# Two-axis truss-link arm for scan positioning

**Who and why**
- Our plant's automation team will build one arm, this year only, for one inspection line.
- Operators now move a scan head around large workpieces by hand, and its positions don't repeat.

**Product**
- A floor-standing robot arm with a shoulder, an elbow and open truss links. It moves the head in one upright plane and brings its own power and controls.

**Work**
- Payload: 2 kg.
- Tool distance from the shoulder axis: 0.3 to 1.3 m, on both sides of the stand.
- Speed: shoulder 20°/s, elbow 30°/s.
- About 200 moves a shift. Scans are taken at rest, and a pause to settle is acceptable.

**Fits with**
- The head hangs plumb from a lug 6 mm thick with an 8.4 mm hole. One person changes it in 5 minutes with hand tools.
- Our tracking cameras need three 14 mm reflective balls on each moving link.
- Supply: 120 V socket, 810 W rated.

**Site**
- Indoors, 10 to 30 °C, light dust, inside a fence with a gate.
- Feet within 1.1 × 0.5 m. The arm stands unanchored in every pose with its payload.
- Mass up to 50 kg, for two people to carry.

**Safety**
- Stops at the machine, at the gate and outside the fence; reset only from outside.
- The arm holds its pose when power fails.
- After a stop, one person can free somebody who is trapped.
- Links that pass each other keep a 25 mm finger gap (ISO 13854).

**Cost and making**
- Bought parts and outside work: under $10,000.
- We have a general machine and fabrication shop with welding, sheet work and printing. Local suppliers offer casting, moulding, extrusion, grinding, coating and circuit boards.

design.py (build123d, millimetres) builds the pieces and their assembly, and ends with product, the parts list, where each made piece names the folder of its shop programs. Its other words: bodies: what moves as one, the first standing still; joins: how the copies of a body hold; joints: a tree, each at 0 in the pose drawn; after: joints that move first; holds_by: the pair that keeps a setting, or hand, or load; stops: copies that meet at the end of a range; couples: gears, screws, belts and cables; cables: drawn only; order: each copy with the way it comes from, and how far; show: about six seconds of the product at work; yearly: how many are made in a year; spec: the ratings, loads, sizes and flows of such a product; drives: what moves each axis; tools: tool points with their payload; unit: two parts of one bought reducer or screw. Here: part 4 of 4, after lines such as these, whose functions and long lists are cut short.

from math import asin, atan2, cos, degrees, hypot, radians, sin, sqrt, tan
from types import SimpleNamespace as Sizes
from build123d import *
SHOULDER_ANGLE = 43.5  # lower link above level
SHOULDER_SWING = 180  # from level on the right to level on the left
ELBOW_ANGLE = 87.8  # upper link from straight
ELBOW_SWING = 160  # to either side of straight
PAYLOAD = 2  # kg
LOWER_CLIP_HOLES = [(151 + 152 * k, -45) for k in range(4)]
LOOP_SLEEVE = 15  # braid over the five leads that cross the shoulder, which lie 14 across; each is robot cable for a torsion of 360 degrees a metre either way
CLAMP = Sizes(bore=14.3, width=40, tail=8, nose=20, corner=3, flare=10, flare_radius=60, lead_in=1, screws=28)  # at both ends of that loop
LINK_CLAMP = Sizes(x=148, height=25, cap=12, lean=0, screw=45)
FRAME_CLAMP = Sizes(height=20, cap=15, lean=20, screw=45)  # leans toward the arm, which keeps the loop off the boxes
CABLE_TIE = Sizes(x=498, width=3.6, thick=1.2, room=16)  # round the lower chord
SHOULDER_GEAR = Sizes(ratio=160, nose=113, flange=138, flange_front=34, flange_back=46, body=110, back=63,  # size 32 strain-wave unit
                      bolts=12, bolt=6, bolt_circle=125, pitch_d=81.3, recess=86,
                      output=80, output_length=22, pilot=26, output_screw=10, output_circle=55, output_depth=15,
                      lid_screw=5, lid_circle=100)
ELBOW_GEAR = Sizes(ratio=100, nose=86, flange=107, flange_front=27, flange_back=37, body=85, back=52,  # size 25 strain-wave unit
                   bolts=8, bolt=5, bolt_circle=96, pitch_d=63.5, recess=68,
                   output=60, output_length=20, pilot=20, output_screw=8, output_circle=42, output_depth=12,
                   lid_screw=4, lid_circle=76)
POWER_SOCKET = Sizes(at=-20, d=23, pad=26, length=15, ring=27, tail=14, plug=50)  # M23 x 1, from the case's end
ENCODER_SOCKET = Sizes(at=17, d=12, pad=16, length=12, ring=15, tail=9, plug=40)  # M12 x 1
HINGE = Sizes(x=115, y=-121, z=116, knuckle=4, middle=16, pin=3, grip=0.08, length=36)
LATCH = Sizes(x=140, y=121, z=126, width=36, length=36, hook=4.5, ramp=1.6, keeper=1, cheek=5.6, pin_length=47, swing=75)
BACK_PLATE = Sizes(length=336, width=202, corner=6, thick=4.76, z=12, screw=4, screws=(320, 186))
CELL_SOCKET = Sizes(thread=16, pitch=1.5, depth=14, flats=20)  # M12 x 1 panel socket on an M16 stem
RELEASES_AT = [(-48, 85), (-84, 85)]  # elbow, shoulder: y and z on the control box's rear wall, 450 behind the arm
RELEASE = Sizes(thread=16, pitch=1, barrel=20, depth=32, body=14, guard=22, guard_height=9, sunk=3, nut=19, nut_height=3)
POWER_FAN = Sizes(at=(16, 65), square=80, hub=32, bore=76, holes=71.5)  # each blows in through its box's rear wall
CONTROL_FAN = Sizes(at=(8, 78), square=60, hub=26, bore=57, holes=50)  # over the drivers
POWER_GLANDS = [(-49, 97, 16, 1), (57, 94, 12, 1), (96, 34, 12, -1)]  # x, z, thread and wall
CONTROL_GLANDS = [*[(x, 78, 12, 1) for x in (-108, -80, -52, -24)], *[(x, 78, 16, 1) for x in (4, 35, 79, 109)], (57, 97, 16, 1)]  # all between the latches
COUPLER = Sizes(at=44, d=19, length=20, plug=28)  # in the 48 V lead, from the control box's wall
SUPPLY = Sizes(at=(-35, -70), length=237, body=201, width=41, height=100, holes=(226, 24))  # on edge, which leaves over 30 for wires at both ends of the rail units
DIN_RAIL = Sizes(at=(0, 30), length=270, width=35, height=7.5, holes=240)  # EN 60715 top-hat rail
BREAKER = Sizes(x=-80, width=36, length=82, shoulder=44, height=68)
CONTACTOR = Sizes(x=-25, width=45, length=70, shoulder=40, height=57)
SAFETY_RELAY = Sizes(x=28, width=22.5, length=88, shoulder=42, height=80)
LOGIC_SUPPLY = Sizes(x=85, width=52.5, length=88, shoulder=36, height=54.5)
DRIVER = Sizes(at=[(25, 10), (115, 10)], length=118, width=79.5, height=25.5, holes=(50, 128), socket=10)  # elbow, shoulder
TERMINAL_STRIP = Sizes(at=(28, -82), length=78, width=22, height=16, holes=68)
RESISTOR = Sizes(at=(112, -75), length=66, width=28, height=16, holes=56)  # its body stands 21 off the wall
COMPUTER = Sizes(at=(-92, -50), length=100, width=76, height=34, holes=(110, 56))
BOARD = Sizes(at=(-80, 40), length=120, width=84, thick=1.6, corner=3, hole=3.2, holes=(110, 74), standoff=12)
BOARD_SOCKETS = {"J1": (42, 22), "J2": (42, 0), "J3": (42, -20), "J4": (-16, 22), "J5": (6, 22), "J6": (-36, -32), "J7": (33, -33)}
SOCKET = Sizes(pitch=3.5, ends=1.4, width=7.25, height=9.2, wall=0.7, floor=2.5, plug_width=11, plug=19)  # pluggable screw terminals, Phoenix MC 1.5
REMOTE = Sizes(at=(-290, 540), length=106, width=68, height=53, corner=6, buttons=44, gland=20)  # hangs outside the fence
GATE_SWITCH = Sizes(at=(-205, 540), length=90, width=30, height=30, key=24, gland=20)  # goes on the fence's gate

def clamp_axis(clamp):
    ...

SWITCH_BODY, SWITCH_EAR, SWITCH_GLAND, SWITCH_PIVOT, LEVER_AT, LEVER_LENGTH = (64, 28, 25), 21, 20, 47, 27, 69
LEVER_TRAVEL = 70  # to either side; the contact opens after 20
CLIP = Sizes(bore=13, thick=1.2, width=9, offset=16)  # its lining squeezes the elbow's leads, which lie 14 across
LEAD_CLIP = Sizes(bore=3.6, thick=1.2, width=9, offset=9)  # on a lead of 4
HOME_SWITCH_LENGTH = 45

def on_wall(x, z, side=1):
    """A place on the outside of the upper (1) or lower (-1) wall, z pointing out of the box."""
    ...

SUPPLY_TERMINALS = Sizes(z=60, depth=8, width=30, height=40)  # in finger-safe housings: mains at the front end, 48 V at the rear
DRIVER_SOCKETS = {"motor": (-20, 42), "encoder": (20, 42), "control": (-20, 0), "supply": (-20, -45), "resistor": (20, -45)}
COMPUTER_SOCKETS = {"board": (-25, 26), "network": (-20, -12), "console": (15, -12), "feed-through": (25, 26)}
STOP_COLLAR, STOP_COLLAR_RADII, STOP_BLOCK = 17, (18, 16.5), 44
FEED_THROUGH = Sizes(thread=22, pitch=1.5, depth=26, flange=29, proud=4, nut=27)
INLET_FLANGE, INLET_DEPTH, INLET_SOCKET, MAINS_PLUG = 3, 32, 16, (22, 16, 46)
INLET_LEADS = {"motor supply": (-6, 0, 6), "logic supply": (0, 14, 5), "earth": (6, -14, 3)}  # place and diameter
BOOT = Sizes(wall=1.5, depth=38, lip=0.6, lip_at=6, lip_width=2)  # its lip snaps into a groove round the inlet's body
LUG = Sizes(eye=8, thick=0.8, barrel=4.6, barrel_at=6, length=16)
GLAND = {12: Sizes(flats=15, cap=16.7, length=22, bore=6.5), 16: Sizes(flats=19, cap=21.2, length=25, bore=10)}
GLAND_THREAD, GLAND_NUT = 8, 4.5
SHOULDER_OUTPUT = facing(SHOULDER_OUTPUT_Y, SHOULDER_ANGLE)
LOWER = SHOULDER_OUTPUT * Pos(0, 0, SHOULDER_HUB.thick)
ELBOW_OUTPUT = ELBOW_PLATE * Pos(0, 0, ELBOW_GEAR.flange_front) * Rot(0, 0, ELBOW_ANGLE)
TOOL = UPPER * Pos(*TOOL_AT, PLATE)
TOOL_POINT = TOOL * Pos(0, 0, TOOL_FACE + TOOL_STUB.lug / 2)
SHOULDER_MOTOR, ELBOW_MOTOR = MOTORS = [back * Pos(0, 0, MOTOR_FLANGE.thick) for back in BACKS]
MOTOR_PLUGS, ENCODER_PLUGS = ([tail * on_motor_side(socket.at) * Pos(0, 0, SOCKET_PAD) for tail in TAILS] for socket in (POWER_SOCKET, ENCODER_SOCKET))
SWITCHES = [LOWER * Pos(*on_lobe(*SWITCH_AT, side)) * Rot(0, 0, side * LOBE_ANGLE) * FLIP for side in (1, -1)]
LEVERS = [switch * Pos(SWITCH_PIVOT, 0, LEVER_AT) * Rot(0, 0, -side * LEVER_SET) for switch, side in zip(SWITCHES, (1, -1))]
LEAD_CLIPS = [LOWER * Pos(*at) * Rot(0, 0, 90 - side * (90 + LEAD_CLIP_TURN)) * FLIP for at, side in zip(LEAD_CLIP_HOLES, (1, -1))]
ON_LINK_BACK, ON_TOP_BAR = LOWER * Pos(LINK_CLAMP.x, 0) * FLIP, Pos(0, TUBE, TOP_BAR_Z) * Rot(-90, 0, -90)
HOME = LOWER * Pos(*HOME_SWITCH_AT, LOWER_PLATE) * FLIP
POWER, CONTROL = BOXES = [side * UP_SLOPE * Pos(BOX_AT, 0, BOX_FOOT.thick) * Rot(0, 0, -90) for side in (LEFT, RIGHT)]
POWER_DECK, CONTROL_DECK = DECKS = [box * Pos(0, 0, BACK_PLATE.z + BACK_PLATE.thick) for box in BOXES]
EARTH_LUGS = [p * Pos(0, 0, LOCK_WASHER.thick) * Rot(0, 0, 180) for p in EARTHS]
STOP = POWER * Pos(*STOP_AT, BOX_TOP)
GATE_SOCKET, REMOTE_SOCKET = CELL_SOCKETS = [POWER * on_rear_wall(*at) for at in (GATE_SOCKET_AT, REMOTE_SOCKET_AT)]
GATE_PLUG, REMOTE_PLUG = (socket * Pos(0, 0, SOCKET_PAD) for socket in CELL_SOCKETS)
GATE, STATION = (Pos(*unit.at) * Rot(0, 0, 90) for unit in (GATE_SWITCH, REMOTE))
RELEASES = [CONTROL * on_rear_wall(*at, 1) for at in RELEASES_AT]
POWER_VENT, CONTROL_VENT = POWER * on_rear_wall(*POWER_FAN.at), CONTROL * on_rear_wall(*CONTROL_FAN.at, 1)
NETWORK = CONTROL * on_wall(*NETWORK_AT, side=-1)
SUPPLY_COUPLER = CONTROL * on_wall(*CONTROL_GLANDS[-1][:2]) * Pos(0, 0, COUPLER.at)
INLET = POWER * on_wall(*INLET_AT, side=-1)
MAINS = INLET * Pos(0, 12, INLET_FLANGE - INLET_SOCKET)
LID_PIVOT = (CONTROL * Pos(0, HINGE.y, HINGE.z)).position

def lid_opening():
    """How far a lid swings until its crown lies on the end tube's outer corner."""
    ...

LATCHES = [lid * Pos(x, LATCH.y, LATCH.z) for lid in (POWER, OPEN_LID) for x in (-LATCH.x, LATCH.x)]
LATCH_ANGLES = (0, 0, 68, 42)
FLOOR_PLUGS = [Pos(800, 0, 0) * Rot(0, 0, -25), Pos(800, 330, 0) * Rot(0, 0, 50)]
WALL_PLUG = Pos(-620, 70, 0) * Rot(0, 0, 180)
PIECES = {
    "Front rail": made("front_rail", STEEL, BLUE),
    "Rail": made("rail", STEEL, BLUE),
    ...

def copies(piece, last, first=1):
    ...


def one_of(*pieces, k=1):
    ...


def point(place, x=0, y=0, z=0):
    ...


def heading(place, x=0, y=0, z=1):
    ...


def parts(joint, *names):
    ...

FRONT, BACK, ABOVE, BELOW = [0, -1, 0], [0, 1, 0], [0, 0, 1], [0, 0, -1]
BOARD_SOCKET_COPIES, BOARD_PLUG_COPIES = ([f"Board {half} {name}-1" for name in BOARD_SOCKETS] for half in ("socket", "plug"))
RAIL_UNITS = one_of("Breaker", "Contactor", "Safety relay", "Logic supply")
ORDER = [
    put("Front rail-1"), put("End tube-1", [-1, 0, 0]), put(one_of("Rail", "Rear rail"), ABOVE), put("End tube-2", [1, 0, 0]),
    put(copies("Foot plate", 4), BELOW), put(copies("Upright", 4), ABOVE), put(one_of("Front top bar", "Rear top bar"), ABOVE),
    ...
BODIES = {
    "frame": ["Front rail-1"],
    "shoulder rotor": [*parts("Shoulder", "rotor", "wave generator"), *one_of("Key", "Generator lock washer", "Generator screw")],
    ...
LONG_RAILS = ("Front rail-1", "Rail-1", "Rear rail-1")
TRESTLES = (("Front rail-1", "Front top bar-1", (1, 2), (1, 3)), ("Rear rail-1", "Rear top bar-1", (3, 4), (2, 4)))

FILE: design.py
JOINS = [
    # TIG fillet welds, made before the frame is coated
    *[[rail_, end, "weld"] for rail_ in LONG_RAILS for end in copies("End tube", 2)],
    *[[f"{piece}-{k}", tube, "weld"] for rail_, bar, uprights, slopes in TRESTLES for piece, ks in (("Upright", uprights), ("Slope", slopes)) for k in ks for tube in (rail_, bar)],
    *[[f"Foot plate-{k}", tube, "weld"] for k, tubes in enumerate((("Rear rail-1", "End tube-2"), ("Rear rail-1", "End tube-1"), ("Front rail-1", "End tube-1"), ("Front rail-1", "End tube-2")), 1) for tube in tubes],
    # stud welds, placed by a template
    *[[f"Box stud-{k}", f"Slope-{slope_}", "weld"] for k, slope_ in enumerate((1, 2, 2, 1, 4, 3, 3, 4), 1)], ["Earth stud-1", "Rail-1", "weld"],
    ["Hub dowel-1", "Shoulder hub-1", "press"], ["Hub dowel-2", "Elbow hub-1", "press"], *[[pin, "Lower link-1", "press"] for pin in copies("Mount dowel", 2)],
    ["Shaft seal-1", "Shoulder motor flange-1", "press"], ["Shaft seal-2", "Elbow motor flange-1", "press"],
    ["Tip outer ring-1", "Upper link-1", "press"], ["Tip outer ring-2", "Tip cheek-1", "press"],
    ["Home magnet-1", "Upper link-1", "glue"], ["Cable tie-1", "Lower link-1", "tie"],
    # the marker feet stick by double-sided tape, and peel off to reach the screws under them
    *[[foot_, "Lower link-1", "glue"] for foot_ in copies("Marker foot", 3)], *[[foot_, "Tip cheek-1", "glue"] for foot_ in copies("Marker foot", 6, 4)],
    *[[f"Hinge pin-{k}", "Power box-1" if k < 3 else "Control box-1", "press"] for k in range(1, 5)],
    *[[unit, "Mounting rail-1", "snap"] for unit in RAIL_UNITS],
    *[[post, "Control plate-1", "press"] for post in copies("Standoff", 4)],
    *[[socket, "Interface board-1", "solder"] for socket in BOARD_SOCKET_COPIES],
    # the plugs hold by their friction lock and come off by hand
    *[[plug, socket, "press"] for plug, socket in zip(BOARD_PLUG_COPIES, BOARD_SOCKET_COPIES)],
    ["Inlet boot-1", "Mains inlet-1", "snap"],
    ["Mains plug-1", "Mains inlet-1", "press"],
]

# ================================================================ cables
# Mains 120 V 8 A: cord, fused and switched inlet, then the motor supply and the logic supply; each earth wire has a lug and a screw of its own,
# on both back plates and on the frame's stud. The inlet's back has a boot, and the other mains terminals are finger-safe.
# 48 V 15.7 A: motor supply, 16 A breaker, contactor, black lead with its coupler, terminal strip, both servo drivers; the shoulder driver feeds the braking resistor.
# 24 V 2.5 A: logic supply, fan (0.1 A), safety relay, grey lead, J1 of the interface board; from the board to the computer (J6, 0.6 A), the control box's fan (J7, 0.1 A) and the switches.
# 24 V brakes 0.6 A: a contact of the safety relay, grey lead, J2 and J3, each driver's clamped brake output, motor lead.
# A driver lifts its brake only while its motor gives torque; on a fault, or without 48 V, the spring shuts it.
# 24 V brake release 0.6 A, which no stop cuts: J1, a fuse of its own on the board, J7, one button for each brake. The motor lead's two brake cores run on to the
# button's changeover contacts, which rest on the driver's output and lay the coil on this rail only while the button is held.
# A driver without power shorts its motor, so a released link sinks slowly and is lifted by hand.
# 5 V 0.5 A: converter on the board, for its microcontroller and CAN transceiver; J2 and J3 carry the bus and its ground to the drivers.
# A TVS array beside J3 clamps both bus lines ahead of the transceiver.
# Shoulder motor (11 A, 32 A peak, 2.5 mm2) and elbow motor (6 A, 18 A peak, 1.5 mm2): each has its driver, a motor lead with earth and brake cores
# on a 45 A plug, and an encoder lead on a smaller plug.
# Limit switches: J4, and by J2 to the shoulder driver's limit inputs. Home switch: J5, and by J3 to the elbow driver. The microcontroller only reads them.
# Both channels of the safety relay run in series through the lid's stop button, the gate socket with the gate's switch, and the remote socket with the station's stop button.
# Any of them, or a pulled plug, drops the relay, whose three contacts open the contactor, the drivers' safe torque off and the brake supply.
# Only the station's reset button, outside the fence, pulls it in again, in series with the contactor's mirror contact.
# The braking resistor's thermal switch lies in the line of the safe torque off (J7), so at 80 C both drives stop and brake.
# At full power the power box gives off 70 W; the fan's 20 m3/h through the filter hold it 10 K over the room.
# The control box gives off 46 W, and 27 W more while the level arm is lowered. Its fan's 13 m3/h pass the drivers, and leave behind the computer and the resistor:
# with the skin's 1.1 W/K they hold the shut box 9 K over the room, and 14 K while it brakes.
# Each lead passes its gland with ferrules on its cores, and is screwed into its terminals or plug inside.
# Glands have inserts that close on their cables, with two holes where the earth wire runs beside the 48 V lead
PX, NX, PY, NY, UP, DOWN = (1, 0, 0), (-1, 0, 0), (0, 1, 0), (0, -1, 0), (0, 0, 1), (0, 0, -1)
WORLD = Location()


def via(place, *stops, body="frame"):
    return [[body, point(place, *at), heading(place, *way)] for at, way in stops]


def on_link(*stops):
    return via(LOWER, *stops, body="lower link")


def cable(d, colour, *runs):
    return {"d": d, "finish": f"{colour} rubber", "through": [stop for run in runs for stop in run]}


def through_gland(box, hole, outward, aside=0):
    x, z, d, wall = hole
    stops = [((aside, 0, -GLAND_THREAD - 1), UP), ((aside, 0, GLAND[d].length + 1), UP)]
    return via(box * on_wall(x, z, wall), *(stops if outward else [(at, DOWN) for at, _ in stops[::-1]]))


def into_control(k, aside=0):
    return through_gland(CONTROL, CONTROL_GLANDS[k], False, aside)


def terminal(unit, side, along=0, outward=False):
    """In the upper (1) or lower (-1) end of a unit on the mounting rail."""
    at = unit.x + along, DIN_RAIL.at[1] + side * unit.length / 2, DIN_RAIL.height + unit.shoulder - 14
    return via(POWER_DECK, (at, (0, side if outward else -side, 0)))


def supply_terminal(side, along):
    """Mains goes in at the front end (1), and 48 V comes out at the rear end (-1)."""
    return via(POWER_DECK, ((SUPPLY.at[0] + side * (SUPPLY.body / 2 + SUPPLY_TERMINALS.depth), SUPPLY.at[1] + along, SUPPLY_TERMINALS.z), NX))


def in_power(*stops):
    return via(POWER_DECK, *stops)


def driver_socket(k, name, along=0):
    return DRIVER.at[k][0] + DRIVER_SOCKETS[name][0] + along, DRIVER.at[k][1] + DRIVER_SOCKETS[name][1], DRIVER.height + DRIVER.socket


def computer_socket(name):
    return COMPUTER.at[0] + COMPUTER_SOCKETS[name][0], COMPUTER.at[1] + COMPUTER_SOCKETS[name][1], COMPUTER.height + 6


def board_plug_top(name, along=0):
    return BOARD.at[0] + BOARD_SOCKETS[name][0] + along, BOARD.at[1] + BOARD_SOCKETS[name][1], BOARD.standoff - BACK_PLATE.thick + BOARD.thick + SOCKET.plug


def strip_terminal(along):
    return TERMINAL_STRIP.at[0] + along, TERMINAL_STRIP.at[1], TERMINAL_STRIP.height


def jumper(start, end, height):
    """In the control box: up from one terminal, over at this height, down to the other."""
    across = (end[0] - start[0], end[1] - start[1], 0)
    return via(CONTROL_DECK, (start, UP), ((start[0] + across[0] / 2, start[1] + across[1] / 2, height), across), (end, DOWN))


def ends_at(terminal_, way=DOWN):
    return via(CONTROL_DECK, (terminal_, way))


def from_plug(place, socket, body="frame"):
    return via(place, ((0, 0, socket.plug), UP), body=body)


def in_bundle(place, lay, *stops, body="frame"):
    """A lead's own way beside the bundle's middle line; each stop also says where the bundle's front faces."""
    own = []
    for at, way, front in stops:
        along = Vector(way).normalized()
        beside = along.cross(Vector(front)).normalized()
        own.append((Vector(at) + beside.cross(along) * lay[0] + beside * lay[1], way))
    return via(place, *own, body=body)


LAY = {"motor": (0, -3), "encoder": (0, 4), "home": (5, -1.8), "switch 1": (-4.8, 1.4), "switch 2": (4.7, 1.9), "sleeve": (0, 0)}  # in the clips' eyes and the sleeve
CLIP_EYE, LEAD_CLIP_EYE = (clip.bore / 2 + clip.thick for clip in (CLIP, LEAD_CLIP))
CLIPS_Y = LOWER_CLIP_HOLES[0][1] - CLIP.offset
RETURN_BEND = Sizes(radius=32, aside=-35)  # four diameters of the motor lead, which doesn't move there
LINK_BORE, FRAME_BORE = ON_LINK_BACK * clamp_axis(LINK_CLAMP), ON_TOP_BAR * clamp_axis(FRAME_CLAMP)


def half_circle(start, across):
    """Stops every 45 degrees of a lead that sets out along -x, and comes back this far across."""
    half = Vector(across) / 2
    ahead = Vector(-half.length, 0, 0)
    return [(Vector(start) + half * (1 - cos(a)) + ahead * sin(a), half * sin(a) + ahead * cos(a)) for a in map(radians, range(0, 181, 45))]


def along_link(lead):
    """Through the tie and the three clips, then round to the link's clamp."""
    bend = half_circle((LINK_CLAMP.x - CLAMP.tail, CLIPS_Y, -CLIP_EYE), (0, -CLIPS_Y, CLIP_EYE - LINK_CLAMP.height))[:-1]
    return in_bundle(LOWER, LAY[lead], ((CABLE_TIE.x, CLIPS_Y - 12, -CABLE_TIE.room / 2), (-1, 0.2, 0), UP),
                     ((LOWER_CLIP_HOLES[2][0] + 4, CLIPS_Y, -CLIP_EYE), NX, UP), *[(at, way, UP) for at, way in bend], body="lower link")


def over_shoulder(lead):
    """From the link's clamp in a free loop of 560 to the frame's clamp, right above the axis. It bends no tighter than R 62 (nearly 8 diameters of the motor lead)
    with the link upright, and R 90 with it level; at the clamps it is nearly straight, and it stays 6 or more off link, levers and boxes.
    The side of the bundle that faces the foot in the link's clamp faces the cap in the frame's, so the leads lie untwisted with the link upright, and twist as far to either side."""
    return [*in_bundle(LINK_BORE, LAY[lead], ((-CLAMP.tail, 0, 0), PX, DOWN), ((CLAMP.nose, 0, 0), PX, DOWN), body="lower link"),
            *in_bundle(LOWER, LAY[lead], ((284, 21, -23), (0.76, 0.65, -0.05), (0.4, -0.4, 0.9)), ((311, 126, -50), (-0.38, 0.85, -0.35), (0.9, 0.5, 0.2)), body="lower link"),
            *in_bundle(WORLD, LAY[lead], ((3, 15, 380), (-0.25, 0.1, -0.96), (-0.6, 0.8, 0.2))),
            *in_bundle(FRAME_BORE, LAY[lead], ((CLAMP.nose, 0, 0), NX, UP), ((-CLAMP.tail, 0, 0), NX, UP))]


def behind_trestle(lead):
    """Below the frame's clamp the leads turn up again over the shoulder motor, toward the control box."""
    centre = FRAME_BORE * Pos(-CLAMP.tail, 0, 0) * Rot(RETURN_BEND.aside, 0, 0) * Pos(0, 0, RETURN_BEND.radius)
    places = [centre * Rot(0, a, 0) * Pos(0, 0, -RETURN_BEND.radius) * Rot(-RETURN_BEND.aside, 0, 0) for a in (50, 100, 150)]
    return [stop for place in places for stop in in_bundle(place, LAY[lead], ((0, 0, 0), NX, UP))]


def from_switch(k):
    """Back over the switch, and down to its clip on the link; it stays 15 in front of the frame's bolts."""
    mouth, side = (-SWITCH_BODY[0] / 2 - SWITCH_GLAND, 0, SWITCH_BODY[2] / 2), (1, -1)[k]
    return [*via(SWITCHES[k], *half_circle(mouth, (0, side * 14, 24)), body="lower link"),
            *via(LEAD_CLIPS[k], *(((side * x, LEAD_CLIP.offset, LEAD_CLIP_EYE), (side, 0, 0)) for x in (-LEAD_CLIP.width / 2, LEAD_CLIP.width / 2)), body="lower link"),
            *on_link((((106, 18, -24), (0.6, -1, -0.5)), ((106, -20, -5), (0.7, 1, -0.2)))[k])]


def release_terminals(k, aside):
    return via(RELEASES[k], ((0, aside, -RELEASE.depth), UP))


def to_floor_unit(place, unit):
    return via(place, ((-unit.length / 2 - unit.gland, 0, unit.height / 2), PX))


def from_inlet(lead):
    x, y, _ = INLET_LEADS[lead]
    return via(INLET, ((x, y, -INLET_DEPTH), DOWN), ((x, y, -BOOT.depth - BOOT.wall), DOWN))


def at_coupler(aside, z):
    return via(SUPPLY_COUPLER, ((aside, 0, z), DOWN))


def at_lug(k, way):
    return via(EARTH_LUGS[k], ((LUG.length, 0, LUG.barrel / 2 + 0.2), way))


COUPLED = COUPLER.length + COUPLER.plug
INTO_DRIVER = (0, -0.45, -1)

CABLES = [
    cable(7, "black", via(MAINS, ((0, 0, MAINS_PLUG[2]), UP)), via(WORLD, ((-430, 70, 45), (-1, 0, -0.8))), via(WALL_PLUG, ((0, 0, 11), PX))),
    # inside the power box
    cable(6, "black", from_inlet("motor supply"), in_power(((108, -50, 52), (-1, 0, 0.2))), supply_terminal(1, 11)),
    cable(5, "black", from_inlet("logic supply"), in_power(((120, -43, 50), (-1, 0.8, -0.7))), terminal(LOGIC_SUPPLY, -1, 18)),
    cable(3, "green", from_inlet("earth"), in_power(((132, -54, 26), (-1, 0.8, -0.6)), ((120, -33, 11), (0, 1, -0.6))), at_lug(0, NX)),
    cable(6.5, "red", supply_terminal(-1, -8), in_power(((-165, -56, 58), (0, 1, -0.1)), ((-143, -35, 52), (1, 0, -0.3)), ((-104, -35, 40), (1, 0, -0.2))), terminal(BREAKER, -1)),
    cable(6.5, "red", terminal(BREAKER, 1, outward=True), in_power(((-53, 95, 35), PX)), terminal(CONTACTOR, 1)),
    cable(3.5, "blue", terminal(LOGIC_SUPPLY, 1, -14, outward=True), in_power(((52, 92, 32), NX)), terminal(SAFETY_RELAY, 1, 5)),
    cable(4, "blue", terminal(SAFETY_RELAY, -1, -7, outward=True), in_power(((5, -28, 34), NX)), terminal(CONTACTOR, -1, 14)),
    cable(4, "yellow", via(GATE_SOCKET, ((-4, 0, -CELL_SOCKET.depth), DOWN), ((-17, 0, -CELL_SOCKET.depth - 14), NX)), via(REMOTE_SOCKET, ((4, 0, -CELL_SOCKET.depth), UP))),
    cable(4, "blue", via(REMOTE_SOCKET, ((-3, 0, -CELL_SOCKET.depth), DOWN)), in_power(((-80, 92, 52), PX), ((0, 96, 48), (1, 0, -0.3))), terminal(SAFETY_RELAY, 1, -5)),
    cable(3, "black", via(POWER_VENT, ((-28, POWER_FAN.square / 2, -15), PY)), in_power(((-130, 84, 12), PX), ((78, 96, 14), (1, 0, 0.2))), terminal(LOGIC_SUPPLY, 1, 14)),
    cable(3, "green", at_lug(2, PX), in_power(((104, -66, 12), (-0.5, -1, 0.3))), through_gland(POWER, POWER_GLANDS[2], True),
          via(WORLD, ((-335, 135, 80), (-0.5, 1, 0))), at_lug(4, NX)),
    # stop button: across the hinge in a long twist; the ties that hold it to the lid are left out
    cable(4, "yellow", via(STOP, ((0, -19, 12 - STOP_BLOCK), NY), body="power lid"),
          via(POWER, ((152, 0, 142), NY), ((140, -80, 142), (-0.5, -1, 0)), ((110, -98, 136), (-1, -0.3, -0.2)), body="power lid"),
          in_power(((-10, -84, 112), (-1, 0.7, -0.1)), ((-10, -44, 106), (0.8, 1, -0.6)), ((24, -36, 58), (0.2, 0, -1))), terminal(SAFETY_RELAY, -1)),
    cable(4, "yellow", via(STOP, ((-8, -19, 12 - STOP_BLOCK), NY), body="power lid"),
          via(POWER, ((144, 0, 142), NY), ((133, -76, 142), (-0.5, -1, 0)), ((106, -92, 138), (-1, -0.3, -0.1)), body="power lid"),
          in_power(((-40, -88, 116), (-1, 0.1, -0.1)), ((-104, -10, 100), (0, 1, -0.15)), ((-118, 66, 82), (-0.6, 1, -0.1))), via(GATE_SOCKET, ((3, 0, -CELL_SOCKET.depth), UP))),
    # to the gate's switch and the remote station: both leads are 10 m long, and are drawn short
    cable(5, "black", from_plug(GATE_PLUG, ENCODER_SOCKET), via(WORLD, ((-196, 478, 220), (0, -0.1, -1)), ((-205, 432, 55), DOWN)), to_floor_unit(GATE, GATE_SWITCH)),
    cable(6, "black", from_plug(REMOTE_PLUG, ENCODER_SOCKET), via(WORLD, ((-205, 466, 215), (-0.6, -0.1, -1)), ((-286, 430, 65), (-0.2, 0, -1))), to_floor_unit(STATION, REMOTE)),
    # from box to box
    cable(6.5, "black", terminal(CONTACTOR, -1, -8, outward=True), in_power(((-38, -29, 57), (-0.2, 0, 1)), ((-45, -5, 81), (-0.1, 1, 0))),
          through_gland(POWER, POWER_GLANDS[0], True, -1.6), via(WORLD, ((-8, 260, 406), PX)), at_coupler(1.6, COUPLED)),
    cable(3, "green", at_lug(1, PX), in_power(((121, 4, 20), UP), ((80, 10, 98), NX), ((-22, 45, 96), (-1, 1, -0.3))),
          through_gland(POWER, POWER_GLANDS[0], True, 3.3), via(WORLD, ((-18, 253, 417), PX)), at_coupler(-3.3, COUPLED)),
    cable(4, "grey", terminal(SAFETY_RELAY, -1, 7, outward=True), in_power(((42, -34, 56), (0.3, 0, 1)), ((51, -12, 77), (0.1, 1, 0))), through_gland(POWER, POWER_GLANDS[1], True),
          via(WORLD, ((-45, 150, 315), PX), ((70, 170, 330), (1, 0.1, 0.1))), into_control(3), ends_at(board_plug_top("J1"))),
    # inside the control box
    cable(6.5, "black", at_coupler(1.6, 0), into_control(8, 1.6), via(CONTROL_DECK, ((56, 15, 84), (-0.1, -1, 0)), ((25, -58, 78), (-0.7, -1, -0.5))), ends_at(strip_terminal(-22))),
    cable(3, "green", at_coupler(-3.3, 0), into_control(8, -3.3), via(CONTROL_DECK, ((56, 82, 56), (0.1, 0, -1)), ((85, 90, 10), (1, 0, -0.3))), at_lug(3, NX)),
    cable(6.5, "red", jumper(strip_terminal(0), driver_socket(0, "supply"), 60)),
    cable(6.5, "red", jumper(strip_terminal(22), driver_socket(1, "supply"), 64)),
    cable(4, "white", jumper(driver_socket(1, "resistor"), (*RESISTOR.at, RESISTOR.height), 56)),
    cable(5, "grey", jumper(board_plug_top("J3"), driver_socket(0, "control"), 55)),
    cable(5, "grey", jumper(board_plug_top("J2"), driver_socket(1, "control"), 76)),
    cable(4, "black", jumper(board_plug_top("J6"), computer_socket("board"), 55)),
    cable(3, "black", via(CONTROL_DECK, (board_plug_top("J7", -10.5), UP), ((0, -6, 98), (1, -0.25, 0.1)), ((130, -40, 92), (1, -0.1, -0.2))), via(CONTROL_VENT, ((-16, -CONTROL_FAN.square / 2, -15), PY))),
    *[cable(3, "red", via(CONTROL_DECK, (board_plug_top("J7", along), UP), ((10, -20 - 8 * k, 94), (1, -0.4, 0)), ((85, y + 3, 76), (1, 0, -0.2))), release_terminals(k, 3))
      for k, (along, (y, _)) in enumerate(zip((-3.5, 3.5), RELEASES_AT))],
    cable(4, "black", via(CONTROL_DECK, (driver_socket(0, "motor", 9), UP), ((30, 15, 70), (0.5, -1, 0)), ((85, -50, 68), (1, -0.1, 0))), release_terminals(0, -3)),
    cable(4, "black", via(CONTROL_DECK, (driver_socket(1, "motor", 9), UP), ((106, 15, 84), NY), ((108, -62, 80), (0.1, -1, -0.2))), release_terminals(1, -3)),
    cable(3, "white", via(CONTROL_DECK, (board_plug_top("J7", 10.5), UP), ((-22, -30, 50), (0.3, -1, 0)), ((40, -64, 42), PX)), ends_at((RESISTOR.at[0] - 15, RESISTOR.at[1], RESISTOR.height))),
    cable(5, "#4f7fc0", via(NETWORK, ((0, 0, -FEED_THROUGH.depth), DOWN)), via(CONTROL_DECK, ((-42, -42, 66), (-1, 0.9, 0.3))), ends_at(computer_socket("feed-through"))),
    # shoulder motor and encoder
    cable(10, "#3c4a6b", from_plug(MOTOR_PLUGS[0], POWER_SOCKET), via(WORLD, ((4, 135, 330), (0.1, 0.6, 1)), ((40, 235, 362), (0.6, 1, 0))),
          into_control(6), ends_at(driver_socket(1, "motor"), INTO_DRIVER)),
    cable(6, "white", from_plug(ENCODER_PLUGS[0], ENCODER_SOCKET), via(WORLD, ((18, 195, 300), (0.4, 1, 0.7)), ((62, 295, 342), (0.7, 1, 0.1))), into_control(7), ends_at(driver_socket(1, "encoder"))),
    # elbow motor, encoder and home switch
    cable(8, "black", from_plug(MOTOR_PLUGS[1], POWER_SOCKET, "lower link"), on_link(((585, -52, -66), (-1, -0.9, 1.2))), along_link("motor"), over_shoulder("motor"), behind_trestle("motor"),
          via(WORLD, ((48, 115, 287), (0.3, 1, 1))), into_control(4), ends_at(driver_socket(0, "motor"), INTO_DRIVER)),
    cable(6, "#2a2f45", from_plug(ENCODER_PLUGS[1], ENCODER_SOCKET, "lower link"), on_link(((586, -34, -90), (-1, -0.7, 1.5))), along_link("encoder"), over_shoulder("encoder"), behind_trestle("encoder"),
          via(WORLD, ((26, 150, 325), (0.6, 1, 0.6))), into_control(5), ends_at(driver_socket(0, "encoder"))),
    cable(3.5, "white", via(HOME, ((0, 0, HOME_SWITCH_LENGTH), UP), body="lower link"),
          on_link(((735, 76, -48), NX), ((655, 78, -42), (-1, 0.15, 0.1)), ((580, 96, -30), (-1, -0.2, 0.1)), ((548, 20, -18), NY), ((530, -55, -8), (-0.6, -1, 0.1))), along_link("home"), over_shoulder("home"), behind_trestle("home"),
          via(WORLD, ((49, 121, 322), (0.5, 0.5, 1))), into_control(2), ends_at(board_plug_top("J5"))),
    # limit switches
    cable(4, "black", from_switch(0), over_shoulder("switch 1"), behind_trestle("switch 1"), via(WORLD, ((24, 98, 318), (1, 0.4, 1))), into_control(1), ends_at(board_plug_top("J4", 3))),
    cable(4, "black", from_switch(1), over_shoulder("switch 2"), behind_trestle("switch 2"), via(WORLD, ((58, 127, 319), (0.6, -1, 0.9))), into_control(0), ends_at(board_plug_top("J4", -3))),
    # the braided sleeve; a cuff of glue-lined shrink tube at each end bonds it to the five leads inside the clamp
    cable(LOOP_SLEEVE, "#3a3d45", over_shoulder("sleeve")),
    # network and console leads, laid over the open lid for set-up; with the lid shut the network lead goes into the socket in the wall
    cable(5, "#4f7fc0", via(CONTROL_DECK, (computer_socket("network"), UP), ((-112, -105, 122), (0, -1, 0.3))),
          via(WORLD, ((600, 62, 104), (1, -0.15, -0.35))), via(FLOOR_PLUGS[0], ((0, 0, 6), PX))),
    cable(5, "black", via(CONTROL_DECK, (computer_socket("console"), UP), ((-77, -105, 122), (0, -1, 0.3))),
          via(WORLD, ((600, 135, 102), (1, 0.2, -0.4))), via(FLOOR_PLUGS[1], ((0, 0, 6), PX))),
]

LID_SWING = round(lid_opening(), 2)

product = {
    "name": "Truss-link robot arm",
    "yearly": 1,
    "pieces": PIECES,
    "bodies": BODIES,
    "joins": JOINS,
    "joints": [
        {"name": "shoulder", "type": "hinge", "on": "frame", "moves": "lower link", "at": point(SHOULDER_OUTPUT), "axis": FRONT, "range": [-SHOULDER_ANGLE, SHOULDER_SWING - SHOULDER_ANGLE]},
        {"name": "elbow", "type": "hinge", "on": "lower link", "moves": "upper link", "at": point(ELBOW_OUTPUT), "axis": FRONT,
         "range": [round(-ELBOW_SWING - ELBOW_ANGLE, 1), round(ELBOW_SWING - ELBOW_ANGLE, 1)]},
        {"name": "shoulder rotor", "type": "hinge", "on": "frame", "moves": "shoulder rotor", "at": point(SHOULDER_MOTOR), "axis": FRONT},
        {"name": "elbow rotor", "type": "hinge", "on": "lower link", "moves": "elbow rotor", "at": point(ELBOW_MOTOR), "axis": FRONT},
        # the pin turns freely, so that a tool on its stub hangs plumb, in front of spacers, markers and elbow cap
        {"name": "tool pin", "type": "hinge", "on": "upper link", "moves": "tool pin", "at": point(TOOL), "axis": FRONT},
        # a spring inside the switch returns each lever, and the floor pushes it aside at the shoulder's end of travel
        *[{"name": f"lever {k}", "type": "hinge", "on": "lower link", "moves": f"lever {k}", "at": point(place), "axis": FRONT,
           "range": [-LEVER_TRAVEL, LEVER_TRAVEL], "holds_by": one_of("Switch lever", "Limit switch", k=k)} for k, place in enumerate(LEVERS, 1)],
        {"name": "control lid", "type": "hinge", "on": "frame", "moves": "control lid", "at": list(LID_PIVOT), "axis": FRONT, "range": [0, LID_SWING], "holds_by": "hand"},
        {"name": "power lid", "type": "hinge", "on": "frame", "moves": "power lid", "at": point(POWER, 0, HINGE.y, HINGE.z), "axis": FRONT, "range": [0, LID_SWING],
         "after": {"power latch 1": LATCH.swing, "power latch 2": LATCH.swing}, "holds_by": "hand"},
        # a shut latch is held by the seal's pressure on its hook, an open one only by friction on its pin
        *[{"name": f"{lid.lower()} latch {k}", "type": "hinge", "on": f"{lid.lower()} lid", "moves": f"{lid.lower()} latch {k}", "at": point(place), "axis": heading(place, 1, 0, 0),
           "range": [-angle, LATCH.swing - angle], "holds_by": [f"{lid} latch-{k}", f"{lid} latch pin-{k}"]}
          for (lid, k), place, angle in zip((("Power", 1), ("Power", 2), ("Control", 1), ("Control", 2)), LATCHES, LATCH_ANGLES)],
    ],
    "stops": [{"joint": "control lid", "at": 0, "between": ["Control lid-1", "End tube-2"]},
              {"joint": "control lid", "at": LID_SWING, "between": ["Control lid-1", "Control box-1"]},
              {"joint": "power lid", "at": 0, "between": ["Power lid-1", "Power box-1"]},
              {"joint": "power lid", "at": LID_SWING, "between": ["Power lid-1", "End tube-1"]}],
    "couples": [{"follows": f"{joint.lower()} rotor", "drive": joint.lower(), "ratio": -gear.ratio, "between": parts(joint, "wave generator", "flexspline"), "unit": True}
                for joint, gear in (("Shoulder", SHOULDER_GEAR), ("Elbow", ELBOW_GEAR))],
    # motor torque x ratio x 0.73 efficiency; the shoulder's peak is limited by its driver
    # the peaks are what the motors could give: in use the drivers are set to the rated currents and 600 rpm
    "drives": [{"joint": "shoulder", "by": parts("Shoulder", "stator", "rotor"), "rated": 148, "peak": 430, "speed": 20, "brake": True},
               {"joint": "elbow", "by": parts("Elbow", "stator", "rotor"), "rated": 46, "peak": 135, "speed": 30, "brake": True}],
    "tools": [{"on": "Tool pin-1", "at": point(TOOL_POINT), "payload_kg": PAYLOAD}],
    "cables": CABLES,
    "order": ORDER,
    "show": [{"move": {"shoulder": 40, "elbow": -30}, "seconds": 2}, {"move": {"shoulder": 70, "elbow": -75}, "seconds": 1.5},
             {"move": {"shoulder": 20, "elbow": -165}, "seconds": 3}],
    "spec": {"grams": 70000, "volts": 120, "watts": 810,  # the mass is an estimate, with 30 kg of ballast
             "mates": [["Tool pin-1", "M8"]],
             "loads": [{"on": "Tool pin-1", "newtons": round(9.81 * PAYLOAD), "way": BELOW, "at": point(TOOL_POINT)}]},
}
